**Kick-off: automatic loading cell for battery plates**

Lead-acid battery makers still carry stacks of pasted plates by hand from the pallet to the enveloping machine. The work is heavy and the dust is toxic. We want a guarded automatic cell that unloads the pallet, frees plates that cling together, squares each stack and hands it over.

We expect to sell 12 a year, each ordered for one customer's line. Working distances change from order to order and must not need new tooling.

**Incoming plates**
- A forklift brings a EUR pallet of up to 1,500 kg from the back.
- It carries four layers, each of five lines of eight stacks. Every stack must be reached.
- A stack is 60 plates of 145 x 125 mm, about 90 mm thick, and weighs 9 kg. Allow for 12.5 kg held.
- The lines lie 19 mm apart. The customer's ribbed trays leave 8 mm free under the outer 20 mm of each stack.

**Delivery**
- One stack every 30 s, lying flat on a 4° slope whose low end is 985 mm above the floor.
- Operators must be able to walk up to this side without opening a door.

**Site**
- Standing parts fit within 5.0 x 2.2 m and 3.8 m height, with the door shut.
- At most 2,500 kg without pallet and plates.
- 400 V three-phase, 5.5 kW, and 6 bar air.
- Falling paste and dust must be collected. Moving drives need IP54.
- The cell must earn its CE mark.

**Cost and making**

Build cost should stay below €180,000. We are a special-machine builder. Our laser stops at 20 mm steel, there is no budget for steel moulds or dies, and two fitters install each cell without welding on site.

## Design

**What the plates demand**

A full pallet weighs 4 x (40 x 9 + 2.6) + 23 = 1,473 kg, so the 1,500 kg rating is really used. The plates are loose. They can be carried lying down, but on edge they must be held on both faces or lean on a stop.

**1. Two arms, with the plate work between them**

One arm could do everything, but it would work both behind the guard and on the open delivery side, and would wait while plates are shuffled. I use two six-axis arms. The inner one unloads inside the enclosure, and the outer one delivers. A preparation station between them works while both move, which serves the 30 s target.

**2. Bring each layer up to the arm**

With the pallet on the floor, the far stack of the bottom layer would be √(1,193² + 1,219²) = 1,706 mm from the inner shoulder to the wrist. The links give 862 + 729 = 1,591 mm. Camera and hold-down would also have to follow each layer down. A scissor lift keeps the top layer at one height.

- Its 1,100 mm arms swing from 10° to 65° and raise the deck from 369 to 1,174 mm.
- The lowest position is the hard one. The deck rises 5.4 times as fast as the cylinder extends, so 14.7 kN of load and about 1.6 kN of moving steel need 88 kN. An 80 mm bore gives that at 175 bar; the cylinder is rated for 200.
- The cylinder's cross tube is 90 x 20 mm in S355. Bending is 44 kN x 207 mm / 64.8 cm³ = 141 MPa, and torsion adds 35 MPa.
- Beside that tube each inner scissor arm carries 5.6 kN m on a 38.1 x 104 mm section: 81 MPa. If one side took everything it would be 162 MPa, against 345 MPa yield at that thickness.

**3. Lift a lying stack out of a 19 mm gap**

Suction would take one dusty plate at a time. Squeezing the edges alone would leave the lowest plates unsupported. Two bent stainless blades go down beside the stack, and their toes slide 12 mm under it.

An open blade is 15 mm wide overall, which leaves 2 mm on each side. A truck cannot place a pallet that exactly, so a 3D camera above the pallet finds each stack. A swinging air cylinder presses on a corner of the layer while its neighbours are drawn out.

The arm's base must not spend those 2 mm. At the shoulder's 738 N m peak, the 200 x 200 x 10 mm inner column bends 0.08 mm at its head. A 100 x 100 x 6 mm column would bend 1.1 mm.

**4. Never leave loose plates free on edge**

The inner arm lays the stack in a cradle. A shuttle carries it 800 mm to the outer arm's side, where a crank and rod turn it upright in front of a guide. The guide waits 19 mm off, so that plates can tip no further, and then closes on the open face. A vibrator and three tiers of opposed air cylinders then loosen and square it. A rest on the outer pedestal can park a stack; it slopes 11°, so that the plates lean on a stop.

- Stack and cradle need about 11 N m at the crank when lying, or 14 N m with a 12.5 kg stack; the gear motor gives 16 N m.
- Back and guide are 80 mm wide, and the fork's prongs stand 88 mm apart. The outer gripper therefore closes before the cradle lets go.
- At 300 N per jaw, holding 12.5 kg needs friction of 12.5 x 9.81 / (2 x 300) = 0.20. The forks have rubber pads.

**5. One joint family, two reaches**

Two bought arms of different reach would mean two sets of spares and fixed lengths. I use three joint sizes in both arms, and only the link tubes differ: 296 and 197 mm outside, 543 and 436 mm inside. A new customer distance needs only sawn tube. The price is that we must certify the arms ourselves.

Each joint is a cartridge with a hollow strain wave reducer, frameless motor, drive board and power-off brake. Rated torque is motor torque x ratio x 0.7, capped by the reducer.

| Joint | Worst working load | Rated |
|---|---|---|
| Inner shoulder, laying a stack in the cradle | (12.5 + 3) x 9.81 x 1.58 = 240 N m, plus about 250 N m for the arm itself | 535 N m |
| Outer J4, load level with its axis | (12.5 x 0.394 + 3.9 x 0.29) x 9.81 = 59 N m, plus about 5 N m for the last joints | 64 N m |

The tubes are bonded over 25 mm. The shoulder's 738 N m peak bends the upper arm, so its bond sees up to 738,000 / (π x 69² x 25) = 2.0 MPa. At the elbow's 433 N m peak the forearm's sees 2.4 MPa. Bonded samples must prove the fatigue strength.

**6. Keep lead dust out of drives and off the floor**

Cables run through the joint bores, so no dress pack collects dust along the arms. Caps sit on foam gaskets, and rubber bands cover the radial screws. Two chutes under the station deck drop paste into two drawers, with a hose connection behind them. A glazed hood covers most of the station. Its roof has an opening for the outer arm, and its right side is open for the shuttle, so extraction has to work against two open holes. At 20 m/s a 60 mm hose would give only 0.08 m/s across their 0.6 m². The connection is therefore 150 mm wide inside. The same speed then draws 0.35 m³/s down through the chutes, and 0.35 / 0.6 = 0.58 m/s in through the holes. The stack rest's own 60 mm hose takes another 0.05 m³/s, so the plant's extraction must give 0.40 m³/s.

**7. Guard the pallet, leave delivery open**

Aluminium profile with polycarbonate panes encloses the pallet side. It is light and bolts together on site, where a welded steel frame would be heavier and harder to bring in. A light curtain watches the pallet opening. On the delivery side two laser scanners stop the arms when someone approaches. The control cabinet hangs overhead and the arm controllers stand inside the delivery table, which saves floor. But a fitter would work on 400 V gear from a ladder, so each cell comes with a rolling platform with guard rails. Its floor is 1.5 m high, and from there the gear lies 1.3 to 1.8 m up.

**8. Lay the stack down and get the fork out**

The stack lies across two runners 124 mm apart, bearing 10.5 mm on each. The 120 mm fork leaves between them. Two wedges under the fixture give the 4° slope.

**How the pieces are made**

- Joint housings and elbow knees: sand-cast A356, with 4 to 5 mm housing walls, milled only at the openings. A year needs 24 to 72 of each, too few to pay for a die within the cost aim.
- Caps: nylon powder printing, which forms the snap barbs without a mould.
- Hubs, motor cans and rotor shafts: turned. Both can seats are bored in one chucking, so bearing and stator stay in line.
- Frames, covers and brackets: laser-cut and bent from stock sheet, or sawn from hollow section.
- Scissor arms and the deck's pivot lugs (38.1 mm) and pedestal heads (31.75 mm): plasma-cut, as they are beyond our laser. The scissor eyes are then reamed.
- Enclosure and hood: sawn profile, drilled and tapped; routed panes.
- Bought: reducers, motors, bearings, gripper drives, shuttle axis, air and hydraulic units, cameras, safety devices and fitter's platform.

**Assembly and service**

1. Build the joint cartridges on the bench, and weld and paint the frames.
2. Set up the station with its mechanism, hood and lid.
3. Anchor the lift and camera column.
4. Anchor each pedestal and build its arm from the base outward.
5. Set the delivery table and its controllers.
6. Stand the posts, slide in rails and panes, and hang the door and cabinet.
7. Lay cables and hoses, then teach the arms.

A drive board is reached by unsnapping a cap. To take out a cartridge, remove the band and radial screws of its joint, part the arm there, unplug the cables, and undo the hub and flange screws. The station lid opens 75°, and the dust drawers pull out.

**Check against the brief**

| Target | Verdict |
|---|---|
| 1,500 kg pallet | Met by calculation: 88 kN of about 100 kN available |
| Forklift loading | Missed as drawn. The pallet has only 17 mm of total side play between camera mast and inner column, and the deck's lowest height of 369 mm rules out a hand pallet truck. No driver can hold 17 mm, so the inner pedestal must move out 50 mm, and its arm and the right wall 80 mm. That gives 67 mm, to be tested with a truck. Arm cables, the air hose and a light curtain's cable cross the truck's path on the floor at the opening, and still need a covered channel |
| Every stack reached | Missed: at most 39 of 40 per layer. The nearest lies 191 mm from the inner arm's base axis, and a plumb gripper cannot come closer than 202 mm. With the arm 80 mm further out it is √(204² + 52²) = 211 mm, even when the pallet touches the column. The shoulder then carries 15.5 x 9.81 x 1.66 = 252 N m plus about 265 N m for the arm. That leaves only 18 of its 535 N m, so the arm's parts must be weighed first. Clearance beside the column and mast is to be tested. Nothing lifts off an empty tray, so an operator must do that after each layer. Will the buyer accept this every 20 minutes, or pay for a tray lifter? |
| 12.5 kg held | To be tested. In its worst pose the outer J4 needs all of its rated 64 N m, which leaves nothing for error in the masses; a 9 kg stack needs about 50. I teach the arm a path that keeps heavier stacks out of that pose. Grip friction is open too |
| Tray and line gaps | To be tested: the blades fit with 2 mm on each side, which camera and arm must hold over the whole pallet |
| One stack in 30 s | To be tested, counting the pauses for lifting off trays, as opening the guard halts both arms |
| Delivery at 985 mm, 4° | Met within 2 mm: 984 mm at the low end. The fork has 2 mm each side, so teaching must be exact |
| Walk-up delivery | Met in layout; scanner stopping distances to be tested |
| 5.0 x 2.2 x 3.8 m | Met: about 4.58 x 1.96 x 3.43 m, including cables along the back, and about 4.7 x 2.16 m once the right wall and the light curtain have moved |
| 2,500 kg | About 2,000 kg estimated, with a part load of plates; to be weighed |
| 400 V, 5.5 kW, 6 bar | Voltage and air met; power to be tested. Rated outputs of pump 1.5, arms 3.0, shuttle 0.4 and controls 0.5 kW make 5.4 kW before losses and more than 5.5 kW with them, so the controller runs the lift only while the arms stand still. Without the pump the rest makes 3.9 kW before losses |
| Distances without new tooling | Met by tube length; torque must be rechecked for each order |
| Dust collection, IP54 | Both to be tested, dust with 0.35 m³/s drawn from the hood. The hood's open roof and side are the weak spots. Nothing catches paste that drops beside the pallet, under the arms' paths or at the delivery runners, so catch pans must be added there. The bought drives are listed without an IP class and must be ordered to IP54. The brief lists no extraction, so the buyer must confirm that the plant can give 0.40 m³/s |
| CE mark | Open: the risk assessment must be done before release. The inner arm's shoulder swings to about 70 mm from the light curtain, so the curtain must move out 350 mm, with side panels to close the gap. By ISO 13855 the arm must then stop within (420 - 128) / 2,000 = 0.15 s of a beam being broken |
| €180,000 | Not costed; a priced parts list is needed before release. Shared joints, sand castings, printed caps and stock profile serve it |
| No steel moulds or dies, no site welding | Met for welding and for the castings, which need only patterns and core boxes. The cap gaskets are listed as die-cut and must be knife-cut instead. That two fitters suffice isn't shown: lifting gear for pedestals, lift and overhead cabinet has to be planned |

The model below still lacks the moves of pedestal and light curtain, the floor channel, the catch pans, the fitter's platform and a tray lifter. I will not release it before the inner arm's parts are weighed, pedestal, light curtain and channel are drawn, cost and risks are assessed and the buyer has answered about the trays and the extraction.

design.py (build123d, millimetres) builds the pieces and their assembly, and ends with product, the parts list, where each made piece names the folder of its shop programs. Its other words: bodies: what moves as one, the first standing still; joins: how the copies of a body hold; joints: a tree, each at 0 in the pose drawn; stops: copies that meet at the end of a range; loops: pins that close a linkage; couples: gears, screws, belts and cables; followers: pushed along until they touch; cables: drawn only; order: each copy with the way it comes from, and how far; show: about six seconds of the product at work; stands: false if it is held, hung or bolted down; mounted: what a wall, door or bench holds; yearly: how many are made in a year; drives: what moves each axis; tools: tool points with their payload. Part 1 of 6:

FILE: design.py
"""Automatic loading cell for battery plates: enclosure, scissor lift, two six-axis arms, preparation station and delivery table."""
import math
from collections import defaultdict
from contextlib import contextmanager
from functools import cache
from types import SimpleNamespace as Sizes

from build123d import *


# ---------------------------------------------------------------- stock, finishes, standard parts

THIN, SHEET, PANEL, STRAP, GUSSET, PLATE, THICK, SLAB = 1.52, 1.9, 3.04, 4.76, 6.35, 9.53, 12.7, 19.05  # stock sheet and plate
PITCH = {2.5: 0.45, 3: 0.5, 4: 0.7, 5: 0.8, 6: 1, 8: 1.25, 10: 1.5, 12: 1.75, 16: 2}  # ISO 261, coarse
CORE = {2.5: 2.05, 3: 2.5, 4: 3.3, 5: 4.2, 6: 5, 8: 6.8, 10: 8.5, 12: 10.2, 16: 14}  # tap drills
CLEAR = {2.5: 2.9, 3: 3.4, 4: 4.5, 5: 5.5, 6: 6.6, 8: 9, 10: 11, 12: 13.5, 16: 17.5}  # ISO 273, medium
CAP_HEAD = {2.5: (4.5, 2), 3: (5.5, 2.5), 4: (7, 3), 5: (8.5, 4), 6: (10, 5), 8: (13, 6), 10: (16, 8), 12: (18, 10)}  # ISO 4762: head, key
BUTTON_HEAD = {4: (7.6, 2.5), 5: (9.5, 3), 6: (10.5, 4), 8: (14, 5), 10: (17.5, 6)}  # ISO 7380: head, key
SUNK_HEAD = {3: (6.72, 2), 4: (8.96, 2.5), 5: (11.2, 3)}  # ISO 10642: head, key
NUT = {6: (10, 5.2), 8: (13, 6.8)}  # ISO 4032: flats, height
HEX_HEAD = {8: (13, 5.3), 10: (16, 6.4), 12: (18, 7.5)}  # ISO 4017: flats, height
LEAD_IN, PRESS, SLIP, BOND = 0.5, 0.03, 0.1, 0.06  # chamfer; on the diameter: interference, play of a pilot, gap for adhesive

STEEL, STRUCTURAL, STAINLESS, ALLOY_STEEL = "mild steel S235", "structural steel S355", "stainless steel 304", "alloy steel 42CrMo4"
ALUMINIUM, EXTRUDED, AL_SHEET, CAST = "aluminium 6061-T6", "aluminium 6063-T6", "aluminium 5052-H32", "aluminium A356"
ARM_GREY, CAP_BLUE, FRAME_GREY, COVER_GREY, PANEL_WHITE = "#77736f paint", "#a2c8de plastic", "#a9a8a4 paint", "#b3aba2 paint", "#e2ddd3 paint"
LIFT_BLUE, LIFT_ORANGE, ANODISED, BLACK, OPAL = "#3b3f8f paint", "#c8401a paint", "aluminium", "black plastic", "#e2ddd3 plastic"

EAST, WEST, NORTH, SOUTH, UP, DOWN = (1, 0, 0), (-1, 0, 0), (0, 1, 0), (0, -1, 0), (0, 0, 1), (0, 0, -1)
ON_TOP, BELOW = (Align.CENTER, Align.CENTER, Align.MIN), (Align.CENTER, Align.CENTER, Align.MAX)
HOME = Location()

# ---------------------------------------------------------------- parts list and order of assembly

PIECES, PLACES, BODIES, JOINS = {}, defaultdict(list), defaultdict(list, frame=[]), []
JOINTS, DRIVES, COUPLES, LOOPS, FOLLOWERS, STOPS, CABLES, TOOLS, MOUNTED = ([] for _ in range(9))
STEPS = [[]]


def made(name, material, finish, **more):
    """Enters a piece that the shop makes in the parts list."""
    PIECES[name] = {"folder": name.lower().replace(" ", "_").replace("-", "_"), "material": material, "finish": finish, **more}
    return cache


def bought(name, what, material=None, finish=None, grams=None, **more):
    """Enters a standard part or a unit in the parts list."""
    PIECES[name] = {"bought": what, **{k: v for k, v in dict(material=material, finish=finish, grams=grams).items() if v}, **more}
    return cache


def facing(origin, z=UP, x=None):
    """A place with its z axis along z."""
    return Plane(origin, x_dir=x or (NORTH if abs(Vector(z).X) > 0.9 else EAST), z_dir=z).location


def point(place, x=0, y=0, z=0):
    return [round(v, 3) for v in (place * Pos(x, y, z)).position]


def heading(place, way=UP):
    return [round(v, 6) for v in (place * Pos(*way)).position - place.position]


def circle(diameter, count, z=0, start=0):
    """Places on a bolt circle."""
    return [Rot(Z=start + k * 360 / count) * Pos(diameter / 2, 0, z) for k in range(count)]


def spots(xs, ys, z=0):
    return [Pos(x, y, z) for x in xs for y in ys]


def copy(name, place, body="frame"):
    PLACES[name].append(place)
    BODIES[body].append(f"{name}-{len(PLACES[name])}")
    return BODIES[body][-1]


def step(copies, way=UP, travel=400, **how):
    STEPS[-1].append({"put": list(copies), **(how or {"from": list(way), "travel": travel})})


def put(name, place, body="frame", way=None, travel=400, **how):
    """One copy, which comes along its own z unless a way is given."""
    step([new := copy(name, place, body)], way or heading(place), travel, **how)
    return new


def put_all(name, places, body="frame", way=None, travel=400, **how):
    """Copies that don't touch each other; those that come the same way share a step."""
    ways = defaultdict(list)
    for place in places:
        ways[tuple(way or heading(place))].append(copy(name, place, body))
    for way, copies in ways.items():
        step(copies, way, travel, **how)
    return [c for copies in ways.values() for c in copies]


@contextmanager
def group(name, way=UP, travel=4000, **how):
    """What is put inside this is built on the bench, and then goes in as one."""
    STEPS.append([])
    yield
    steps = STEPS.pop()
    steps[0] = {"put": steps[0]["put"]} if "put" in steps[0] else steps[0]
    STEPS[-1].append({"group": name, "steps": steps})
    step(["@" + name], way, travel, **how)


def join(kind, one, *others):
    JOINS.extend([one, other, kind] for other in others)


def screws(kind, m, length, places, body="frame", travel=None, **how):
    standard = {"Cap screw": "ISO4762", "Button screw": "ISO7380", "Sunk screw": "ISO10642", "Bolt": "ISO4017"}[kind]
    bought(name := f"{kind} M{m}x{length}", f"{standard} M{m}x{length}")
    return put_all(name, places, body, travel=travel or length + 200, **how)


def threads(places, m, depth, male=False):
    """The threads of a bought part, each from its place along -z."""
    return [{"male": male, "d": m, "pitch": PITCH[m], "from": point(p), "to": point(p, z=-depth)} for p in places]


def joint(name, kind, on, moves, place, way=UP, **more):
    JOINTS.append({"name": name, "type": kind, "on": on, "moves": moves, "at": point(place), "axis": heading(place, way), **more})


def cable(d, finish, *through):
    """Each stop is (body, place, point, direction)."""
    CABLES.append({"d": d, "finish": finish, "through": [[body, point(place, *p), heading(place, way)] for body, place, p, way in through]})


# ---------------------------------------------------------------- features that many pieces share

def outline(corners):
    """A face through corners; a third number is a chamfer there, or a radius if it is negative."""
    points, radii = [], []
    for k, corner in enumerate(corners):
        here, edge = Vector(*corner[:2]), corner[2] if len(corner) > 2 else 0
        if edge > 0:
            points += [here + (Vector(*corners[i % len(corners)][:2]) - here).normalized() * edge for i in (k - 1, k + 1)]
        else:
            points.append(here)
            radii += [(here, -edge)] * (edge < 0)
    with BuildSketch() as shape:
        with BuildLine():
            Polyline(*points, close=True)
        make_face()
        for here, radius in radii:
            fillet(shape.vertices().sort_by_distance(here)[0], radius)
    face = shape.sketch.face()
    return face if face.normal_at().Z > 0 else -face


def turn(*corners, mode=Mode.ADD):
    """Revolves corners (radius, z) about z."""
    revolve(Plane.XZ * outline(corners), Axis.Z, mode=mode)


def ring(outer, inner, z0, z1, edge=0, mode=Mode.ADD):
    turn((inner / 2, z0, edge * bool(inner)), (outer / 2, z0, edge), (outer / 2, z1, edge), (inner / 2, z1, edge * bool(inner)), mode=mode)


def block(x0, x1, y0, y1, z0, z1, radius=0, along=Axis.Z, mode=Mode.ADD):
    box = Solid.make_box(x1 - x0, y1 - y0, z1 - z0, Plane((x0, y0, z0)))
    add(box.fillet(radius, box.edges().filter_by(along)) if radius else box, mode=mode)


def holes(places, diameter, depth):
    """Holes from each place along its -z."""
    if places:
        with Locations(*places):
            Cylinder(diameter / 2, depth, align=BELOW, mode=Mode.SUBTRACT)


def studs(places, diameter, height):
    with Locations(*places):
        Cylinder(diameter / 2, height, align=ON_TOP)


def blind_threads(places, m, depth):
    holes(places, m, depth)
    holes(places, CORE[m], depth + 3 * PITCH[m])


def screw_solid(kind, m, length):
    """A screw with its bearing face on z = 0, or the top of its head if it is sunk."""
    tip = [(0, -length), (m / 2, -length, min(0.12 * m, 0.6))]
    with BuildPart() as screw:
        if kind == "Bolt":
            flats, top = HEX_HEAD[m]
            turn(*tip, (m / 2, 0), (0, 0))
            with BuildSketch():
                RegularPolygon(flats / 2, 6, major_radius=False)
            extrude(amount=top)
            return screw.part
        head, key = {"Cap screw": CAP_HEAD, "Button screw": BUTTON_HEAD, "Sunk screw": SUNK_HEAD}[kind][m]
        top = {"Cap screw": m, "Button screw": 0.55 * m, "Sunk screw": 0}[kind]
        if kind == "Cap screw":
            turn(*tip, (m / 2, 0), (head / 2, 0), (head / 2, top), (0, top))
        elif kind == "Button screw":
            turn(*tip, (m / 2, 0), (head / 2, 0), (head / 2 - 0.08 * m, 0.22 * m), (0.36 * m, top), (0, top))
        else:
            turn(*tip, (m / 2, (m - head) / 2), (head / 2, 0), (0, 0))
        with BuildSketch(Plane.XY.offset(top)):
            RegularPolygon(key / 2, 6, major_radius=False)
        extrude(amount=-0.4 * m, mode=Mode.SUBTRACT)
    return screw.part


@cache
def make_bolt_m8x16():
    return screw_solid("Bolt", 8, 16)


@cache
def make_bolt_m8x20():
    return screw_solid("Bolt", 8, 20)


@cache
def make_bolt_m10x20():
    return screw_solid("Bolt", 10, 20)


@cache
def make_button_screw_m5x8():
    return screw_solid("Button screw", 5, 8)


@cache
def make_button_screw_m5x10():
    return screw_solid("Button screw", 5, 10)


@cache
def make_button_screw_m5x12():
    return screw_solid("Button screw", 5, 12)


@cache
def make_button_screw_m5x16():
    return screw_solid("Button screw", 5, 16)


@cache
def make_button_screw_m6x10():
    return screw_solid("Button screw", 6, 10)


@cache
def make_button_screw_m6x12():
    return screw_solid("Button screw", 6, 12)


@cache
def make_button_screw_m6x16():
    return screw_solid("Button screw", 6, 16)


@cache
def make_button_screw_m6x20():
    return screw_solid("Button screw", 6, 20)


@cache
def make_button_screw_m8x20():
    return screw_solid("Button screw", 8, 20)


@cache
def make_button_screw_m10x25():
    return screw_solid("Button screw", 10, 25)


@cache
def make_cap_screw_m2_5x8():
    return screw_solid("Cap screw", 2.5, 8)


@cache
def make_cap_screw_m3x6():
    return screw_solid("Cap screw", 3, 6)


@cache
def make_cap_screw_m3x16():
    return screw_solid("Cap screw", 3, 16)


@cache
def make_cap_screw_m4x10():
    return screw_solid("Cap screw", 4, 10)


@cache
def make_cap_screw_m4x20():
    return screw_solid("Cap screw", 4, 20)


@cache
def make_cap_screw_m5x12():
    return screw_solid("Cap screw", 5, 12)


@cache
def make_cap_screw_m5x20():
    return screw_solid("Cap screw", 5, 20)


@cache
def make_cap_screw_m5x25():
    return screw_solid("Cap screw", 5, 25)


@cache
def make_cap_screw_m6x14():
    return screw_solid("Cap screw", 6, 14)


@cache
def make_cap_screw_m6x40():
    return screw_solid("Cap screw", 6, 40)


@cache
def make_cap_screw_m6x45():
    return screw_solid("Cap screw", 6, 45)


@cache
def make_cap_screw_m10x30():
    return screw_solid("Cap screw", 10, 30)


@cache
def make_sunk_screw_m3x10():
    return screw_solid("Sunk screw", 3, 10)


@cache
def make_sunk_screw_m4x12():
    return screw_solid("Sunk screw", 4, 12)


@cache
def make_sunk_screw_m5x14():
    return screw_solid("Sunk screw", 5, 14)


# ---------------------------------------------------------------- arm joints
# Three module sizes. A module's z = 0 is the output face, and its housing lies toward -z.

RUNNING_GAP, STANDOFF, BOARD, STAR_GAP, RING_WIDTH = 0.6, 15, 1.6, 8.5, 2.6
CAP_RIM, CAP_WALL, CAP_SKIRT, BARB, GASKET, GASKET_SEAT, CAP_LIFT = 3, 2, 1, 0.4, 2, 1.3, 0.2
SPRING_ROOM, PIN_STROKE = 1.2, 2.6  # of the brake
BAND_WALL, SINK, LAND, BUS_VOLTS = 2, 0.3, 14, 48
PAIR = (-0.7, "red plastic"), (0.7, "black plastic")  # two leads side by side
SUPPLY_PINS = 0.5, 5.5  # plus and minus of a board's XT30 inlet, from the board's middle line


def module(name, **sizes):
    """A joint size, with the levels of its parts worked out."""
    s = Sizes(name=name, **sizes)
    s.stub = s.radius - 1
    s.seat = -s.out_z
    s.back = s.seat - s.depth
    s.stack_mid = s.back - 3 - s.motor_length / 2
    s.wall_front = s.back - 5 - s.motor_length
    s.rear = s.wall_front - s.bearing[2] - 2
    s.star = s.rear - STAR_GAP
    s.shaft_end = s.star - SHEET - RING_WIDTH
    s.board = s.rear - STANDOFF
    s.opening = s.radius - s.wall - 3
    s.flange_screws = circle(s.pcd, s.count, s.seat + s.flange_t, 180 / s.count)
    s.hub_screws = circle(s.out_pcd, s.hub_count, s.web, 180 / s.hub_count)
    s.can_screws = [p * Rot(X=180) for p in circle(s.can_pcd, 4, s.back - 4, 45)]
    s.posts = [p * Rot(X=180) for p in circle(2 * s.post, 3, s.rear, 60)]
    s.pin, s.lead = (Rot(Z=a) * Pos(s.post, 0, s.rear) * Rot(X=180) for a in (120, 240))
    return s


# Every screw of an arm is grade 12.9 and set with threadlocker; the screw rings hold about 1.8 times the joint's peak torque by friction.
# A joint's rated torque is its motor's, times the ratio, times 0.7, and no more than the reducer's limit for mean torque; its peak is the controller's limit.
LARGE = module("Large", radius=87, wall=5, band=16, socket=80, rim=10, web=5.5, radial_z=9, radial=(5, 14), radials=8, count=12, hub_count=12,
               frame=40, flange=164, flange_t=12, pcd=152, flange_m=(5, 25), body=140, depth=40, out_z=30, bore=46, shaft=55, out_d=118, out_pcd=88, hub_m=(6, 14),
               stator=115, stack=28, motor_length=38, gap_d=87, rotor_bore=72, slots=24, bearing=(60, 78, 10), can=121, can_pcd=130, can_m=(4, 10),
               post=50, board_d=114, bus_plug=(24, -21), tube=30, cable=6, amps=18, ratio=160, rated=535, peak=738, cap_slant=30, cap_rise=41, cap_shift=9, dome=15)
MEDIUM = module("Medium", radius=72, wall=4.5, band=14, socket=65.5, rim=9, web=5, radial_z=8, radial=(4, 12), radials=6, count=12, hub_count=12,
                frame=32, flange=136, flange_t=10, pcd=126, flange_m=(4, 20), body=115, depth=32, out_z=25, bore=36, shaft=44, out_d=97, out_pcd=72, hub_m=(5, 12),
                stator=85, stack=26, motor_length=34, gap_d=63, rotor_bore=51, slots=18, bearing=(45, 58, 7), can=92, can_pcd=104, can_m=(4, 10),
                post=37, board_d=88, bus_plug=(21, -18), tube=24, cable=5, amps=10, ratio=120, rated=225, peak=433, cap_slant=30, cap_rise=34, cap_shift=7, dome=13)
SMALL = module("Small", radius=51, wall=4, band=11, socket=45.5, rim=7, web=4, radial_z=6.5, radial=(3, 10), radials=6, count=12, hub_count=8,
               frame=20, flange=94, flange_t=8, pcd=86, flange_m=(3, 16), body=78, depth=25, out_z=19, bore=21, shaft=26, out_d=62, out_pcd=46, hub_m=(4, 10),
               stator=60, stack=18, motor_length=28, gap_d=44, rotor_bore=33, slots=12, bearing=(30, 42, 7), can=65, can_pcd=71, can_m=(2.5, 8),
               post=26, board_d=64, bus_plug=(15, -13), tube=16, cable=4, amps=6, ratio=120, rated=64, peak=107, cap_slant=33, cap_rise=31, cap_shift=2, dome=17)

# Housings: from the corner to the output face, from the corner to the side socket, blend in the throat
BASE_HOUSING, SHOULDER_HOUSING, ELBOW_HOUSING, WRIST_HOUSING = (LARGE, 150, 108, 4), (LARGE, 150, 128, 20), (MEDIUM, 128, 100, 12), (SMALL, 85, 75, 10)
SHOULDER_CORE_BLEND = SHOULDER_HOUSING[3]  # the inside follows the throat's blend, so that the wall stays even
KNEE_IN, KNEE_OUT, KNEE_BEND, KNEE_SHOULDER, ELBOW_FOLD = 88, 97, 73, 2, 163
BASE_HEIGHT, BASE_D, BASE_FLANGE, BASE_PCD, BASE_POCKET = 85, 245, 16, 210, 19
TOOL_LENGTH, TOOL_FACE, TOOL_PCD, TOOL_RECESS = 75, 12, 50, 31.5  # ISO 9409-1-50-4-M6, without its pin hole
UPPER_TUBE, FORE_TUBE, TUBE_WALL, TUBE_LAP, TUBE_BOND, COLLAR = 144, 102, 3, 25, 0.14, 6
UPPER_FOOT, FORE_FOOT = (28, 85), (30, 115)  # straight part and whole length of the flared ends
OUTER_ARM = Sizes(name="outer", upper=615, fore=490, tubes=("Short upper arm tube", "Short forearm tube"), pose=(-73, 10, -54, 11, -6, 95))
INNER_ARM = Sizes(name="inner", upper=862, fore=729, tubes=("Long upper arm tube", "Long forearm tube"), pose=(176, 53, -125, 0, 0, -22))
STACK, LUG, STACK_LOAD = (145, 125, 90), (20, 38, 16), 12.5  # a plate's width and height, and the thickness of 60; its lug; kg in the gripper, where a stack weighs 9


def radial_places(s, radius):
    """The screws round a socket whose mouth is z = 0 and which runs toward +z."""
    return [p * Rot(Y=90) for p in circle(2 * radius, s.radials, s.radial_z, 0 if s is LARGE else 30)]


def socket(s, mouth):
    """The bore for a hub or a tube's spigot, and the countersinks of its screws."""
    m, head = s.radial[0], SUNK_HEAD[s.radial[0]][0]
    holes([mouth * Rot(X=180)], 2 * s.socket, s.band)
    with Locations(mouth):
        Cone(s.socket + LEAD_IN, s.socket - LEAD_IN, 2 * LEAD_IN, align=ON_TOP, mode=Mode.SUBTRACT)
    places = [mouth * p for p in radial_places(s, s.stub)]
    holes(places, CLEAR[m], s.stub - s.socket + 1)
    with Locations(*[p * Pos(0, 0, 1) for p in places]):
        Cone(1, head / 2 + SINK + 1, head / 2 + SINK, align=BELOW, mode=Mode.SUBTRACT)


def spigot_threads(s, mouth):
    holes([mouth * p for p in radial_places(s, s.socket)], s.radial[0], s.rim + 0.5)


def cap_plane(s):
    return Pos(0, 0, -s.cap_rise) * Rot(Y=180 + s.cap_slant) * Pos(s.cap_shift, 0, 0)


def side_mouth(side):
    return facing((side, 0, 0), WEST, UP)


def housing_skin(s, length, side, blend, stock=0):
    """The elbow-shaped outside: the motor's barrel along z, the side stub along x, cut aslant for the cap."""
    with BuildPart() as skin:
        with BuildSketch(Plane((0, 0, length - RUNNING_GAP + stock), WEST, UP)):
            Circle(s.radius)
        extrude(amount=-length - 1.3 * s.radius - 2 * stock)
        with BuildSketch(Plane.YZ):
            Circle(s.stub)
        extrude(amount=side + stock)
        fillet(skin.edges().filter_by(GeomType.BSPLINE), blend)
        split(bisect_by=Plane(cap_plane(s)).offset(stock), keep=Keep.BOTTOM)
    return skin.part


def housing_room(s, length, side, core_blend=0):
    """The cored room between the reducer's land, the socket's land and the cap's rim."""
    rim = Plane(cap_plane(s)).offset(-CAP_RIM)
    with BuildPart() as room:
        with BuildSketch(Plane((0, 0, length + s.seat - LAND), WEST, UP)):
            Circle(s.radius - s.wall)
        extrude(amount=-length - s.radius)
        if core_blend:
            with BuildSketch(Plane.YZ):
                Circle(s.stub - s.wall)
            extrude(amount=s.radius - s.wall + core_blend + 1)
            fillet(room.edges().filter_by(GeomType.BSPLINE), core_blend)
        split(bisect_by=rim, keep=Keep.BOTTOM)
        fillet(room.faces().filter_by(GeomType.PLANE).filter_by(Axis.X, reverse=True).edges(), 2)
        with BuildSketch(Plane.YZ):
            Circle(s.stub - s.wall)
        extrude(amount=side - s.band - 4)
        fillet(room.faces().sort_by(Axis.X)[-1].edges(), 2)
        split(bisect_by=rim, keep=Keep.BOTTOM)
    return room.part


def joint_housing(s, length, side, blend, core_blend=0):
    skin, room, seat = housing_skin(s, length, side, blend), housing_room(s, length, side, core_blend), length + s.seat
    with BuildPart() as housing:
        add(skin)
        add(room, mode=Mode.SUBTRACT)
        turn((0, seat - LAND - 1), (s.body / 2 + SLIP / 2, seat - LAND - 1), (s.body / 2 + SLIP / 2, seat, LEAD_IN), (s.flange / 2 + 0.5, seat), (s.flange / 2 + 0.5, length), (0, length), mode=Mode.SUBTRACT)
        holes([Pos(0, 0, length - s.flange_t) * p for p in s.flange_screws], s.flange_m[0], LAND)
        holes([facing((side, 0, 0), EAST)], 2 * s.socket - 8, s.band + 5)
        socket(s, side_mouth(side))
        holes([cap_plane(s)], 2 * s.opening, CAP_RIM + 0.5)
    return housing.part


def knee_solid(radius, stock=0):
    """A pipe bend from the mouth on +z to the mouth on +x."""
    with BuildPart() as bend:
        with BuildLine():
            FilletPolyline((0, 0, KNEE_IN + stock), (0, 0, 0), (KNEE_OUT + stock, 0, 0), radius=KNEE_BEND)
        with BuildSketch(Plane.XY.offset(KNEE_IN + stock)):
            Circle(radius)
        sweep()
    return bend.part


KNEE_MOUTHS = facing((0, 0, KNEE_IN), DOWN), side_mouth(KNEE_OUT)


@made("Elbow knee", CAST, ARM_GREY)
def make_elbow_knee():
    skin, room = knee_solid(MEDIUM.stub), knee_solid(MEDIUM.socket - KNEE_SHOULDER)
    with BuildPart() as knee:
        add(skin)
        add(room, mode=Mode.SUBTRACT)
        for mouth in KNEE_MOUTHS:
            socket(MEDIUM, mouth)
    return knee.part


@made("Base housing", CAST, ARM_GREY)
def make_base_housing():
    return joint_housing(*BASE_HOUSING)


@made("Shoulder housing", CAST, ARM_GREY)
def make_shoulder_housing():
    return joint_housing(*SHOULDER_HOUSING, SHOULDER_CORE_BLEND)


@made("Elbow housing", CAST, ARM_GREY)
def make_elbow_housing():
    return joint_housing(*ELBOW_HOUSING)


@made("Wrist housing", CAST, ARM_GREY)
def make_wrist_housing():
    return joint_housing(*WRIST_HOUSING)


def cap(s):
    """A low dome whose thin skirt springs in, and catches behind the housing's rim with six barbs."""
    edge, rise, skirt = s.radius - 1.5, s.dome, s.opening - 0.2
    catch = -CAP_RIM - CAP_LIFT
    with BuildPart() as dome:
        with BuildSketch(Plane.XZ):
            with BuildLine():
                add(Edge.make_ellipse(edge, rise, start_angle=0, end_angle=90))
                Line((0, rise), (0, rise - CAP_WALL))
                add(Edge.make_ellipse(skirt - CAP_SKIRT, rise - CAP_WALL, start_angle=0, end_angle=90))
                Polyline((skirt - CAP_SKIRT, 0), (skirt - CAP_SKIRT, catch - 2), (skirt - 0.1, catch - 2), (s.opening + BARB, catch), (skirt, catch), (skirt, GASKET_SEAT), (edge - 1.5, GASKET_SEAT), (edge - 1.5, 0), (edge, 0))
            make_face()
        revolve(axis=Axis.Z)
        with BuildSketch(Plane.XY.offset(catch)):
            with Locations(*circle(2 * skirt, 6)):
                Rectangle(skirt / 2, 0.7 * skirt)
            Circle(skirt - 0.1, mode=Mode.SUBTRACT)
        extrude(amount=-2, mode=Mode.SUBTRACT)
    return dome.part


def cap_gasket(s):
    """Foam: squeezed by a quarter, it lifts the cap against its barbs."""
    with BuildPart() as foam:
        ring(2 * s.radius - 7, 2 * s.opening + 1, 0, GASKET)
    return foam.part


def band(s):
    with BuildPart() as seal:
        ring(2 * (s.stub + BAND_WALL), 2 * s.stub - 2, 0, s.band - 0.5)  # 2 under size: it is stretched on
    return seal.part


def reducer_case(s):
    """Circular spline, outer ring of the crossed roller bearing and sealed input cover."""
    with BuildPart() as case:
        turn((s.shaft / 2 + 0.45, s.back - 1.5), (s.stator / 2, s.back - 1.5, LEAD_IN), (s.stator / 2, s.back), (s.body / 2, s.back, LEAD_IN), (s.body / 2, s.seat), (s.flange / 2, s.seat),
             (s.flange / 2, s.seat + s.flange_t), (s.body / 2, s.seat + s.flange_t), (s.body / 2, -1), (s.out_d / 2 + 0.45, -1), (s.out_d / 2 + 0.45, s.seat + 2), (s.shaft / 2 + 0.45, s.seat + 2))
        holes(s.flange_screws, CLEAR[s.flange_m[0]], s.flange_t)
        holes(can_threads(s), s.can_m[0], 9)
    return case.part


def can_threads(s):
    return [p * Pos(0, 0, -4) for p in s.can_screws]


def hub_threads(s):
    return [p * Pos(0, 0, -s.web) for p in s.hub_screws]


def reducer_output(s):
    """Flexspline flange and inner ring of the crossed roller bearing."""
    with BuildPart() as output:
        ring(s.out_d, s.shaft + 1, s.seat + 2.3, 0, LEAD_IN)
        holes(hub_threads(s), s.hub_m[0], 11)
    return output.part


def wave_generator(s):
    with BuildPart() as shaft:
        ring(s.shaft, s.bore, s.back - 13, -4, LEAD_IN)
    return shaft.part


def stator(s):
    """The laminated stack, and the coils that stand out at both ends."""
    with BuildPart() as coils:
        ring(s.stator, s.gap_d, s.stack_mid - s.stack / 2, s.stack_mid + s.stack / 2)
        middle, deep = (s.stator + s.gap_d) / 2 - 1, (s.stator - s.gap_d) / 2 - 4
        with Locations(*circle(middle, s.slots, s.stack_mid)):
            Box(deep, 0.7 * math.pi * middle / s.slots, s.motor_length)
    return coils.part


def rotor(s):
    with BuildPart() as magnets:
        ring(s.gap_d - 1.2, s.rotor_bore, s.stack_mid - s.stack / 2 - 2, s.stack_mid + s.stack / 2 + 2)
    return magnets.part


def rotor_shaft(s):
    """Bonded on the wave generator; carries the rotor, the rear bearing, the brake star and the encoder ring."""
    front, collar, bearing_end, d = s.back - 2.5, s.stack_mid + s.stack / 2 + 2, s.wall_front - s.bearing[2], s.bearing[0]
    seat, inside = (s.rotor_bore - BOND) / 2, (s.shaft + BOND) / 2
    with BuildPart() as shaft:
        turn((inside, front, LEAD_IN), (seat + 2, front), (seat + 2, collar), (seat, collar), (seat, s.wall_front + 3), (d / 2 + 1, s.wall_front + 2), (d / 2 + 1, s.wall_front),
             (d / 2 + 0.01, s.wall_front), (d / 2 + 0.01, bearing_end), (d / 2 - 0.3, bearing_end - 1), (d / 2 - 0.3, s.star + SPRING_ROOM), (d / 2 - 1 - BOND / 2, s.star + SPRING_ROOM), (d / 2 - 1 - BOND / 2, s.shaft_end, 0.3),
             (s.bore / 2, s.shaft_end), (s.bore / 2, s.back - 13), (inside, s.back - 13))
    return shaft.part


def motor_can(s):
    """Holds the stator and the rear bearing, and carries brake and board on its back."""
    inside, shoulder, seat, lip = (s.stator + BOND) / 2, s.stack_mid - s.stack / 2, s.bearing[1] / 2 + 0.01, s.rear + 2
    with BuildPart() as can:
        turn((inside, s.back, LEAD_IN), (s.body / 2 - 0.5, s.back), (s.body / 2 - 0.5, s.back - 4), (s.can / 2, s.back - 4), (s.can / 2, s.rear, LEAD_IN), (seat - 1.5, s.rear), (seat - 1.5, lip),
             (seat, lip), (seat, s.wall_front, LEAD_IN), (inside - 1, s.wall_front), (inside - 1, shoulder), (inside, shoulder))
        holes(s.can_screws, CLEAR[s.can_m[0]], 4)
        holes([*s.posts, s.pin], 3, s.wall_front - s.rear)
        holes([s.lead], 4.5, s.wall_front - s.rear)
    return can.part


def bearing_ring(s, outer):
    d, outside, width = s.bearing
    with BuildPart() as race:
        ring(*((outside, (d + outside) / 2 + 0.1) if outer else ((d + outside) / 2 - 0.1, d)), s.wall_front - width, s.wall_front, 0.3)
    return race.part


def brake_star(s):
    """Six teeth, between which the solenoid's pin drops when the power fails. Only the spring's friction holds it on the shaft, so it slips before the pin is harmed."""
    tip, root = s.post - 3.5, s.post - 7.5
    polar = lambda r, a: (r * math.cos(math.radians(a)), r * math.sin(math.radians(a)))
    with BuildPart() as star:
        extrude(outline([polar(r, 60 * k + 30 + a) for k in range(6) for r, a in ((root, -12), (tip, -7), (tip, 7), (root, 12))]), SHEET)
        holes([Pos(0, 0, SHEET)], s.bearing[0] - 1.9, SHEET)
    return star.part


def brake_spring(s):
    """A disc spring that clamps the star against the encoder ring; drawn free, so it reaches into the star."""
    inside, outside, thick, rim = s.bearing[0] / 2 - 0.95, s.bearing[0] / 2 + 2.5, 0.7, -0.3
    with BuildPart() as spring:
        turn((inside, SPRING_ROOM), (inside + thick, SPRING_ROOM), (outside, rim + thick), (outside, rim), (outside - thick, rim), (inside, SPRING_ROOM - thick))
    return spring.part


def motor_encoder_ring(s):
    with BuildPart() as scale_ring:
        ring(s.bearing[0] + 4, s.bearing[0] - 2, s.shaft_end, s.shaft_end + RING_WIDTH)
    return scale_ring.part


def output_encoder_ring(s):
    with BuildPart() as scale_ring:
        ring(s.bore - 1, s.tube + BOND, s.shaft_end, s.shaft_end + 5)
    return scale_ring.part


def cable_tube(s):
    """Turns with the output: shields the cable from the spinning shaft, and brings the output's angle back to the board."""
    with BuildPart() as tube:
        ring(s.tube, s.tube - 4, s.shaft_end, s.web)
    return tube.part


def output_hub(s):
    outside, pilot = s.socket - SLIP / 2, (s.shaft + 1 - SLIP) / 2
    with BuildPart() as hub:
        turn(((s.tube + BOND) / 2, -3, LEAD_IN), (pilot, -3, LEAD_IN), (pilot, 0), (outside, 0), (outside, s.band, LEAD_IN), (s.socket - s.rim, s.band), (s.socket - s.rim, s.web), ((s.tube + BOND) / 2, s.web))
        holes(s.hub_screws, CLEAR[s.hub_m[0]], s.web)
        spigot_threads(s, HOME)
    return hub.part


def drive_board(s):
    with BuildPart() as board:
        ring(s.board_d, s.tube - 4, 0, BOARD)
        holes(circle(2 * s.post, 3, BOARD, 60), 3.2, BOARD)
    return board.part


LARGE_REDUCER = "strain wave reducer, hollow high-torque unit 40 with crossed roller bearing, 160 to 1, 586 N m mean and 841 N m peak, bore 46"
LARGE_MOTOR = "frameless torque motor 115 x 28, bore 72, 4.8 N m at 18 A, 11.8 N m peak, 48 V"
LARGE_BEARING = "thin section bearing 60 x 78 x 10, radial"


@bought("Large reducer case", LARGE_REDUCER, "alloy steel", "grey steel", 4700, threads=threads(can_threads(LARGE), LARGE.can_m[0], 9))
def make_large_reducer_case():
    return reducer_case(LARGE)


@bought("Large reducer output", LARGE_REDUCER, "bearing steel", "bright steel", 1400, threads=threads(hub_threads(LARGE), LARGE.hub_m[0], 11))
def make_large_reducer_output():
    return reducer_output(LARGE)


@bought("Large wave generator", LARGE_REDUCER, "alloy steel", "bright steel", 600)
def make_large_wave_generator():
    return wave_generator(LARGE)


@bought("Large stator", LARGE_MOTOR, "laminated silicon steel and copper", "copper", 1010)
def make_large_stator():
    return stator(LARGE)


@bought("Large rotor", LARGE_MOTOR, "steel ring with neodymium magnets", "nickel", 410)
def make_large_rotor():
    return rotor(LARGE)


@bought("Large bearing inner ring", LARGE_BEARING, "bearing steel", "bright steel", 55)
def make_large_bearing_inner_ring():
    return bearing_ring(LARGE, False)


@bought("Large bearing outer ring", LARGE_BEARING, "bearing steel", "bright steel", 55)
def make_large_bearing_outer_ring():
    return bearing_ring(LARGE, True)


@bought("Large motor encoder ring", "magnetic encoder ring, axial, incremental, for a size 40 rotor shaft", "steel", BLACK, 15)
def make_large_motor_encoder_ring():
    return motor_encoder_ring(LARGE)


@bought("Large output encoder ring", "magnetic encoder ring, axial, absolute 19 bit, for a size 40 cable tube", "steel", BLACK, 15)
def make_large_output_encoder_ring():
    return output_encoder_ring(LARGE)


@bought("Large brake spring", "disc spring washer, 950 N at 1.2 high, for a size 40 rotor shaft", "spring steel", "blackened steel", flexible=True)
def make_large_brake_spring():
    return brake_spring(LARGE)


@bought("Large cap gasket", "die-cut foam gasket ring, 2 thick, for a size 40 cap", "EPDM foam", "black rubber")
def make_large_cap_gasket():
    return cap_gasket(LARGE)


@made("Large rotor shaft", "steel C45", "bright steel")
def make_large_rotor_shaft():
    return rotor_shaft(LARGE)


@made("Large motor can", ALUMINIUM, ANODISED)
def make_large_motor_can():
    return motor_can(LARGE)


@made("Large brake star", STAINLESS, "stainless steel")
def make_large_brake_star():
    return brake_star(LARGE)


@made("Large cable tube", ALUMINIUM, ANODISED)
def make_large_cable_tube():
    return cable_tube(LARGE)


@made("Large output hub", ALLOY_STEEL, "blackened steel")
def make_large_output_hub():
    return output_hub(LARGE)


@made("Large drive board", "FR4", "green")
def make_large_drive_board():
    return drive_board(LARGE)


@made("Large cap", "PA12", CAP_BLUE)
def make_large_cap():
    return cap(LARGE)


@made("Large band", "rubber EPDM", "black rubber")
def make_large_band():
    return band(LARGE)


MEDIUM_REDUCER = "strain wave reducer, hollow high-torque unit 32 with crossed roller bearing, 120 to 1, 281 N m mean and 459 N m peak, bore 36"
MEDIUM_MOTOR = "frameless torque motor 85 x 26, bore 51, 2.7 N m at 10 A, 7.1 N m peak, 48 V"
MEDIUM_BEARING = "thin section bearing 45 x 58 x 7, radial"


@bought("Medium reducer case", MEDIUM_REDUCER, "alloy steel", "grey steel", 2600, threads=threads(can_threads(MEDIUM), MEDIUM.can_m[0], 9))
def make_medium_reducer_case():
    return reducer_case(MEDIUM)


@bought("Medium reducer output", MEDIUM_REDUCER, "bearing steel", "bright steel", 850, threads=threads(hub_threads(MEDIUM), MEDIUM.hub_m[0], 11))
def make_medium_reducer_output():
    return reducer_output(MEDIUM)


@bought("Medium wave generator", MEDIUM_REDUCER, "alloy steel", "bright steel", 330)
def make_medium_wave_generator():
    return wave_generator(MEDIUM)


@bought("Medium stator", MEDIUM_MOTOR, "laminated silicon steel and copper", "copper", 515)
def make_medium_stator():
    return stator(MEDIUM)


@bought("Medium rotor", MEDIUM_MOTOR, "steel ring with neodymium magnets", "nickel", 215)
def make_medium_rotor():
    return rotor(MEDIUM)


@bought("Medium bearing inner ring", MEDIUM_BEARING, "bearing steel", "bright steel", 20)
def make_medium_bearing_inner_ring():
    return bearing_ring(MEDIUM, False)


@bought("Medium bearing outer ring", MEDIUM_BEARING, "bearing steel", "bright steel", 20)
def make_medium_bearing_outer_ring():
    return bearing_ring(MEDIUM, True)


@bought("Medium motor encoder ring", "magnetic encoder ring, axial, incremental, for a size 32 rotor shaft", "steel", BLACK, 10)
def make_medium_motor_encoder_ring():
    return motor_encoder_ring(MEDIUM)


@bought("Medium output encoder ring", "magnetic encoder ring, axial, absolute 19 bit, for a size 32 cable tube", "steel", BLACK, 10)
def make_medium_output_encoder_ring():
    return output_encoder_ring(MEDIUM)


@bought("Medium brake spring", "disc spring washer, 540 N at 1.2 high, for a size 32 rotor shaft", "spring steel", "blackened steel", flexible=True)
def make_medium_brake_spring():
    return brake_spring(MEDIUM)


@bought("Medium cap gasket", "die-cut foam gasket ring, 2 thick, for a size 32 cap", "EPDM foam", "black rubber")
def make_medium_cap_gasket():
    return cap_gasket(MEDIUM)


@made("Medium rotor shaft", "steel C45", "bright steel")
def make_medium_rotor_shaft():
    return rotor_shaft(MEDIUM)


@made("Medium motor can", ALUMINIUM, ANODISED)
def make_medium_motor_can():
    return motor_can(MEDIUM)


@made("Medium brake star", STAINLESS, "stainless steel")
def make_medium_brake_star():
    return brake_star(MEDIUM)


@made("Medium cable tube", ALUMINIUM, ANODISED)
def make_medium_cable_tube():
    return cable_tube(MEDIUM)


@made("Medium output hub", ALLOY_STEEL, "blackened steel")
def make_medium_output_hub():
    return output_hub(MEDIUM)


@made("Medium drive board", "FR4", "green")
def make_medium_drive_board():
    return drive_board(MEDIUM)


@made("Medium cap", "PA12", CAP_BLUE)
def make_medium_cap():
    return cap(MEDIUM)


@made("Medium band", "rubber EPDM", "black rubber")
def make_medium_band():
    return band(MEDIUM)


SMALL_REDUCER = "strain wave reducer, hollow high-torque unit 20 with crossed roller bearing, 120 to 1, 64 N m mean and 113 N m peak, bore 21"
SMALL_MOTOR = "frameless torque motor 60 x 18, bore 33, 0.85 N m at 6 A, 2.1 N m peak, 48 V"
SMALL_BEARING = "thin section bearing 30 x 42 x 7, radial"


@bought("Small reducer case", SMALL_REDUCER, "alloy steel", "grey steel", 900, threads=threads(can_threads(SMALL), SMALL.can_m[0], 9))
def make_small_reducer_case():
    return reducer_case(SMALL)


@bought("Small reducer output", SMALL_REDUCER, "bearing steel", "bright steel", 270, threads=threads(hub_threads(SMALL), SMALL.hub_m[0], 11))
def make_small_reducer_output():
    return reducer_output(SMALL)


@bought("Small wave generator", SMALL_REDUCER, "alloy steel", "bright steel", 110)
def make_small_wave_generator():
    return wave_generator(SMALL)


@bought("Small stator", SMALL_MOTOR, "laminated silicon steel and copper", "copper", 200)
def make_small_stator():
    return stator(SMALL)


@bought("Small rotor", SMALL_MOTOR, "steel ring with neodymium magnets", "nickel", 80)
def make_small_rotor():
    return rotor(SMALL)


@bought("Small bearing inner ring", SMALL_BEARING, "bearing steel", "bright steel", 13)
def make_small_bearing_inner_ring():
    return bearing_ring(SMALL, False)


@bought("Small bearing outer ring", SMALL_BEARING, "bearing steel", "bright steel", 13)
def make_small_bearing_outer_ring():
    return bearing_ring(SMALL, True)


@bought("Small motor encoder ring", "magnetic encoder ring, axial, incremental, for a size 20 rotor shaft", "steel", BLACK, 6)
def make_small_motor_encoder_ring():
    return motor_encoder_ring(SMALL)


@bought("Small output encoder ring", "magnetic encoder ring, axial, absolute 19 bit, for a size 20 cable tube", "steel", BLACK, 6)
def make_small_output_encoder_ring():
    return output_encoder_ring(SMALL)


@bought("Small brake spring", "disc spring washer, 230 N at 1.2 high, for a size 20 rotor shaft", "spring steel", "blackened steel", flexible=True)
def make_small_brake_spring():
    return brake_spring(SMALL)


@bought("Small cap gasket", "die-cut foam gasket ring, 2 thick, for a size 20 cap", "EPDM foam", "black rubber")
def make_small_cap_gasket():
    return cap_gasket(SMALL)


@made("Small rotor shaft", "steel C45", "bright steel")
def make_small_rotor_shaft():
    return rotor_shaft(SMALL)


@made("Small motor can", ALUMINIUM, ANODISED)
def make_small_motor_can():
    return motor_can(SMALL)


@made("Small brake star", STAINLESS, "stainless steel")
def make_small_brake_star():
    return brake_star(SMALL)


@made("Small cable tube", ALUMINIUM, ANODISED)
def make_small_cable_tube():
    return cable_tube(SMALL)


@made("Small output hub", ALLOY_STEEL, "blackened steel")
def make_small_output_hub():
    return output_hub(SMALL)


@made("Small drive board", "FR4", "green")
def make_small_drive_board():
    return drive_board(SMALL)


@made("Small cap", "PA12", CAP_BLUE)
def make_small_cap():
    return cap(SMALL)


@made("Small band", "rubber EPDM", "black rubber")
def make_small_band():
    return band(SMALL)


SOLENOID = "brake pin solenoid actuator 48 V 2 W, with return spring and hardened pin, M3 stud"


@bought("Brake solenoid", SOLENOID, "steel", "zinc steel", 2.5, threads=threads([HOME], 3, 5, male=True))
def make_brake_solenoid():
    with BuildPart() as solenoid:
        turn((0, -5), (1.5, -5), (1.5, 0), (4, 0), (4, 5.5), (1.53, 5.5), (1.53, 0.4), (0, 0.4))
    return solenoid.part


@bought("Brake pin", SOLENOID, "bearing steel", "bright steel", 1.3)
def make_brake_pin():
    with BuildPart() as pin:
        turn((0, 0.5), (1.5, 0.5), (1.5, 6), (4.8, 6), (4.8, 7.8), (0, 7.8))
    return pin.part


@bought("Board standoff", "male-female hexagon standoff M3 x 15 + 6, 5.5 across flats, brass", "brass", "brass", 3.3, threads=threads([Pos(0, 0, -0.75)], 3, 5.25, male=True) + threads([Pos(0, 0, STANDOFF)], 3, 6))
def make_board_standoff():
    with BuildPart() as standoff:
        with BuildSketch():
            RegularPolygon(2.75, 6, major_radius=False, rotation=30)
        extrude(amount=STANDOFF)
        Cylinder(1.5, 6, align=BELOW)
        holes([Pos(0, 0, STANDOFF)], 3, 6)
    return standoff.part


# ---------------------------------------------------------------- arm links

BASE_SCREWS = circle(BASE_PCD, 6, BASE_FLANGE - 4, 30)
BASE_MOUTH, RING_LEAD = facing((0, 0, BASE_HEIGHT), DOWN), facing((LARGE.radius + 5, 0, BASE_HEIGHT - LARGE.band - 6), EAST)
TOOL_SCREWS = circle(TOOL_PCD, 4, TOOL_LENGTH, 45)


@made("Arm base", ALUMINIUM, ANODISED)
def make_arm_base():
    s, neck = LARGE, BASE_HEIGHT - LARGE.band
    with BuildPart() as base:
        turn((s.socket - 4, 0), (BASE_D / 2, 0, 1), (BASE_D / 2, BASE_FLANGE, 1), (BASE_D / 2 - 12, BASE_FLANGE), (s.radius + 1, neck), (s.stub, neck), (s.stub, BASE_HEIGHT), (s.socket - 4, BASE_HEIGHT))
        socket(s, BASE_MOUTH)
        holes(BASE_SCREWS, CLEAR[10], BASE_FLANGE)
        holes([p * Pos(0, 0, neck) for p in BASE_SCREWS], BASE_POCKET, neck)
        holes([RING_LEAD], 3.5, 18)
    return base.part


@bought("Light ring", "LED status ring 48 V 2 W in a silicone band, 172 x 16", "silicone", "#ff9a3c plastic", 30)
def make_light_ring():
    return band(LARGE)


@made("Tool flange", ALUMINIUM, ANODISED)
def make_tool_flange():
    s, floor = SMALL, TOOL_LENGTH - TOOL_FACE
    with BuildPart() as flange:
        turn((s.socket - 2, 0), (s.stub, 0), (s.stub, TOOL_LENGTH - 6), (s.stub - 2, TOOL_LENGTH - 6), (s.stub - 2, TOOL_LENGTH, 1), (TOOL_RECESS / 2, TOOL_LENGTH, LEAD_IN), (TOOL_RECESS / 2, floor), (s.socket - 2, floor))
        socket(s, HOME)
        holes(TOOL_SCREWS, 6, TOOL_FACE)
    return flange.part


def tube_end(s, tube, straight, length):
    """Between a housing's socket, below z = 0, and a link tube that is bonded on above z = length."""
    outside, lap, bore = s.socket - SLIP / 2, tube / 2 - TUBE_WALL - TUBE_BOND, s.socket - s.rim
    flare = [(s.radius, 0), (s.radius, straight, -40), (tube / 2, length - 14, -60)] if straight else [(tube / 2, 0)]
    if straight:
        inside = [(lap - 4, length + TUBE_LAP), *([(lap - 4, length - 14), (bore, straight)] if bore > lap - 4 else [])]
    else:
        inside = [(lap - 4, length + TUBE_LAP), (lap - 4, length + 4), (bore, length - 2)]
    with BuildPart() as end:
        turn((bore, -s.band), (outside, -s.band, LEAD_IN), (outside, 0), *flare, (tube / 2, length), (lap, length), (lap, length + TUBE_LAP, LEAD_IN), *inside)
        spigot_threads(s, Rot(X=180))
    return end.part


def link_tube(diameter, length):
    with BuildPart() as tube:
        ring(diameter, diameter - 2 * TUBE_WALL, 0, length)
    return tube.part


def upper_tube_length(arm):
    return arm.upper - SHOULDER_HOUSING[2] - ELBOW_HOUSING[2] - UPPER_FOOT[1] - COLLAR


def fore_tube_length(arm):
    return arm.fore - KNEE_OUT - WRIST_HOUSING[2] - FORE_FOOT[1] - COLLAR


@made("Upper arm foot", ALUMINIUM, ANODISED)
def make_upper_arm_foot():
    return tube_end(LARGE, UPPER_TUBE, *UPPER_FOOT)


@made("Upper arm collar", ALUMINIUM, ANODISED)
def make_upper_arm_collar():
    return tube_end(MEDIUM, UPPER_TUBE, 0, COLLAR)


@made("Forearm foot", ALUMINIUM, ANODISED)
def make_forearm_foot():
    return tube_end(MEDIUM, FORE_TUBE, *FORE_FOOT)


@made("Forearm collar", ALUMINIUM, ANODISED)
def make_forearm_collar():
    return tube_end(SMALL, FORE_TUBE, 0, COLLAR)


@made("Short upper arm tube", ALUMINIUM, ANODISED)
def make_short_upper_arm_tube():
    return link_tube(UPPER_TUBE, upper_tube_length(OUTER_ARM))

@made("Short forearm tube", ALUMINIUM, ANODISED)
def make_short_forearm_tube():
    return link_tube(FORE_TUBE, fore_tube_length(OUTER_ARM))


@made("Long upper arm tube", ALUMINIUM, ANODISED)
def make_long_upper_arm_tube():
    return link_tube(UPPER_TUBE, upper_tube_length(INNER_ARM))


@made("Long forearm tube", ALUMINIUM, ANODISED)
def make_long_forearm_tube():
    return link_tube(FORE_TUBE, fore_tube_length(INNER_ARM))


# ---------------------------------------------------------------- grippers
# z = 0 is the tool face

GRIP_BOX, GRIP_HEIGHT, GRIP_WALL, GRIP_ROOF, GRIP_PLATE, GRIP_BODY, GRIP_CORNER = 110, 96, 6, 34, 18, 84, 16
JAW_Y, JAW_STROKE, JAW_TOP, FORK_WIDTH, FORK_BAR, FORK_LENGTH, PRONG, PAD = 52, 25, 140, 120, 22, 122, 16, 3
GRIP_SCREWS = [p * Pos(0, 0, GRIP_HEIGHT + GRIP_PLATE - 6) for p in spots((-49, 49), (-49, 49))]
JAW_Z = GRIP_HEIGHT + GRIP_PLATE + 0.3
JAW_THREADS = [facing((x, JAW_Y, JAW_TOP - FORK_BAR / 2 + 2), NORTH) for x in (-10, 10)]
FORK_PLACE = facing((0, JAW_Y, JAW_TOP - FORK_BAR + 2), NORTH, WEST)
GRIPPER = "electric servo gripper actuator, motor with rack and pinion, 48 V 1 A, 2 x 25 mm, 600 N, self-locking"


@made("Gripper housing", ALUMINIUM, "#c4c2bd paint")
def make_gripper_housing():
    half, inside = GRIP_BOX / 2, GRIP_BOX / 2 - GRIP_WALL
    with BuildPart() as housing:
        block(-half, half, -half, half, 0, GRIP_HEIGHT)
        block(-inside, inside, -inside, inside, GRIP_ROOF, GRIP_HEIGHT, GRIP_CORNER, mode=Mode.SUBTRACT)
        holes([p * Pos(0, 0, GRIP_ROOF - TOOL_LENGTH) for p in TOOL_SCREWS], CLEAR[6], GRIP_ROOF)
        holes([Pos(0, 0, GRIP_ROOF)], 18, GRIP_ROOF)
        blind_threads([p * Pos(0, 0, 6 - GRIP_PLATE) for p in GRIP_SCREWS], 5, 12)
    return housing.part


@bought("Gripper drive", GRIPPER, "aluminium", BLACK, 1100)
def make_gripper_drive():
    half, top = GRIP_BOX / 2 + 1, GRIP_HEIGHT + GRIP_PLATE
    with BuildPart() as drive:
        block(-half, half, -half, half, GRIP_HEIGHT, top, 8)
        block(-GRIP_BODY / 2, GRIP_BODY / 2, -GRIP_BODY / 2, GRIP_BODY / 2, 48, GRIP_HEIGHT, 12)
        extrude(Plane.XZ * outline([(-14, top), (-14, top - 5), (-19, top - 5), (-19, top - 11), (19, top - 11), (19, top - 5), (14, top - 5), (14, top)]), half - 2, both=True, mode=Mode.SUBTRACT)
        holes(GRIP_SCREWS, CLEAR[5], GRIP_PLATE)
        holes([p * Pos(0, 0, 6) for p in GRIP_SCREWS], 9.5, 6)
    return drive.part


@bought("Gripper jaw", GRIPPER, "steel", "bright steel", 150, threads=threads(JAW_THREADS, 6, 14))
def make_gripper_jaw():
    top = GRIP_HEIGHT + GRIP_PLATE
    with BuildPart() as jaw:
        block(-18.9, 18.9, JAW_Y - 26, JAW_Y + 2, top - 10.9, top - 5.1)
        block(-13.9, 13.9, JAW_Y - 26, JAW_Y + 2, top - 5.1, JAW_Z)
        block(-18, 18, JAW_Y - 22, JAW_Y, JAW_Z, JAW_TOP)
        holes(JAW_THREADS, 6, 14)
    return jaw.part


def finger(corners):
    with BuildPart() as plate:
        extrude(outline(corners), PLATE)
        holes(spots((-10, 10), [FORK_BAR / 2], PLATE), CLEAR[6], PLATE)
    return plate.part


@made("Fork", STAINLESS, "stainless steel")
def make_fork():
    half = [(FORK_WIDTH / 2, 0, -16), (FORK_WIDTH / 2, FORK_LENGTH, -3), (FORK_WIDTH / 2 - PRONG, FORK_LENGTH, -3), (FORK_WIDTH / 2 - PRONG, FORK_BAR, -8)]
    return finger(half + [(-x, y, r) for x, y, r in half[::-1]])


@made("Fork pad", "rubber NBR", "#c8604f rubber")
def make_fork_pad():
    with BuildPart() as pad:
        block(-PRONG / 2, PRONG / 2, FORK_BAR + 4, FORK_LENGTH, -PAD, 0, 3)
    return pad.part


def build_fork_gripper(arm, body, face):
    """Takes a stack by its faces; gives the depth at which the arm's cable ends."""
    put("Gripper housing", face, body)
    screws("Cap screw", 6, 45, [face * p * Pos(0, 0, GRIP_ROOF - TOOL_LENGTH) for p in TOOL_SCREWS], body)
    sides = {f"{arm} jaw {k + 1}": face * Rot(Z=180 * k) for k in range(2)}
    drive, jaws = copy("Gripper drive", face, body), [copy("Gripper jaw", place, name) for name, place in sides.items()]
    step([drive, *jaws], heading(face))
    screws("Cap screw", 5, 20, [face * p for p in GRIP_SCREWS], body)
    for name, place in sides.items():
        with group(f"{name} fork", heading(place, NORTH), 100):
            fork = put("Fork", place * FORK_PLACE, name)
            join("glue", fork, *put_all("Fork pad", [place * FORK_PLACE * Pos(k * (FORK_WIDTH - PRONG) / 2) for k in (-1, 1)], name, heading(place, SOUTH)))
        screws("Button screw", 6, 20, [place * p * Pos(0, 0, PLATE) for p in JAW_THREADS], name)
        joint(name, "slide", body, name, place * Pos(0, JAW_Y, GRIP_HEIGHT + GRIP_PLATE - 8), SOUTH, range=[0, JAW_STROKE])
    DRIVES.extend({"joint": name, "by": [drive, jaw], "rated": 300, "peak": 600, "speed": 50, "brake": True} for name, jaw in zip(sides, jaws))
    TOOLS.append({"on": drive, "at": point(face, z=JAW_TOP + 60), "payload_kg": STACK_LOAD})
    return 48


# The blade gripper takes a lying stack by its edges, and its toes carry the lowest plate
BLADE_Y, BLADE_STROKE, BLADE_WIDTH, BLADE_Z, TOE = 86.5, 25, 100, (50, 175), 15
BLADE_DRIVE, BLADE_JAW_END, HEAD_ROOM = (34, 108, 48), 66, 7  # half width, half length and underside of the drive
BLADE_THREADS = [facing((x, BLADE_Y, 58), NORTH) for x in (-14, 14)]
ADAPTER_SCREWS, FLANGE_SCREWS = [facing((x, y, 0), DOWN) for x in (-24, 24) for y in (-56, 56)], circle(TOOL_PCD, 4, PLATE, 45)
BLADE_GRIPPER = "electric long-stroke gripper actuator, motor with rack and pinion, 48 V 1 A, 2 x 25 mm, 200 N, self-locking"


@made("Gripper adapter", ALUMINIUM, ANODISED)
def make_gripper_adapter():
    with BuildPart() as adapter:
        extrude(outline([(-36, -66, -8), (36, -66, -8), (36, 66, -8), (-36, 66, -8)]), PLATE)
        holes(FLANGE_SCREWS, CLEAR[6], PLATE)
        holes(ADAPTER_SCREWS, CLEAR[5], PLATE)
        holes([Pos(0, 0, PLATE)], 18, PLATE)
    return adapter.part


def drive_threads():
    return [p * Pos(0, 0, -PLATE) for p in ADAPTER_SCREWS]


@bought("Blade drive", BLADE_GRIPPER, "aluminium", "#4a4846 paint", 1150, threads=threads(drive_threads(), 5, 12))
def make_blade_drive():
    x, y, under = BLADE_DRIVE
    with BuildPart() as drive:
        block(-x, x, -y, y, PLATE, under, 4)
        extrude(Plane.XZ * outline([(-18, under), (-18, under - 5), (-24, under - 5), (-24, under - 11), (24, under - 11), (24, under - 5), (18, under - 5), (18, under)]), y - 6, both=True, mode=Mode.SUBTRACT)
        for side in (-1, 1):
            block(side * x - 5, side * x + 5, 12 - y, y - 12, 25, 35, mode=Mode.SUBTRACT)
            studs([facing((side * (x - 2), 12 - y, 30), NORTH)], 7, 2 * y - 24)  # guide rods
        studs(spots([0], (-90, 90), PLATE - 12), 14, 12)  # sockets of the jaw sensors
        holes([facing((0, 0, PLATE), DOWN)], 63, HEAD_ROOM)
        holes(drive_threads(), 5, 12)
    return drive.part


@bought("Blade jaw", BLADE_GRIPPER, "steel", "bright steel", 130, threads=threads(BLADE_THREADS, 6, 14))
def make_blade_jaw():
    under = BLADE_DRIVE[2]
    with BuildPart() as jaw:
        block(-23.9, 23.9, BLADE_Y - 30, BLADE_Y + 15.4, under - 10.9, under - 5.1)
        block(-17.9, 17.9, BLADE_Y - 30, BLADE_Y + 15.4, under - 5.1, under + 0.3)
        block(-26, 26, BLADE_Y - 18, BLADE_Y, under + 0.3, BLADE_JAW_END)
        holes(BLADE_THREADS, 6, 14)
    return jaw.part


@made("Blade", STAINLESS, "#b3a08c paint")
def make_blade():
    outside, (top, tip) = BLADE_Y + PANEL, BLADE_Z
    with BuildPart() as blade:
        fold(side_plane(-BLADE_WIDTH / 2), [(outside, top), (outside, tip), (outside - TOE, tip)], PANEL, BLADE_WIDTH)
        holes(sunk(BLADE_THREADS, -PANEL), CLEAR[6], PANEL)
    return blade.part


def build_blade_gripper(arm, body, face):
    put("Gripper adapter", face, body)
    screws("Button screw", 6, 20, [face * p for p in FLANGE_SCREWS], body)
    sides = {f"{arm} jaw {k + 1}": face * Rot(Z=180 * k) for k in range(2)}
    drive, jaws = copy("Blade drive", face, body), [copy("Blade jaw", place, name) for name, place in sides.items()]
    step([drive, *jaws], heading(face))
    for name, place in sides.items():
        way_in = [[round(v * length, 3) for v in heading(place, way)] for way, length in ((DOWN, 24), (NORTH, 250))]
        screws("Cap screw", 5, 20, [place * p for p in ADAPTER_SCREWS[1::2]], body, path=way_in)
        put("Blade", place, name, heading(place, NORTH), 100)
        screws("Button screw", 6, 12, [place * p for p in sunk(BLADE_THREADS, -PANEL)], name, 60)
        joint(name, "slide", body, name, place * Pos(0, BLADE_Y, BLADE_DRIVE[2] - 8), SOUTH, range=[0, BLADE_STROKE])
        cable(5, "black rubber", (body, place, (0, SMALL.stub, -40), NORTH), (body, place, (0, 90, PLATE - 12), UP))
        cable(4, "black rubber", (body, place, (30, 40, -46), (0.6, 0.8, 0)), (body, place, (24, 76, PLATE), UP))
    DRIVES.extend({"joint": name, "by": [drive, jaw], "rated": 120, "peak": 200, "speed": 50, "brake": True} for name, jaw in zip(sides, jaws))
    TOOLS.append({"on": drive, "at": point(face, z=BLADE_Z[1] - PANEL - STACK[2] / 2), "payload_kg": STACK_LOAD})
    return PLATE + HEAD_ROOM
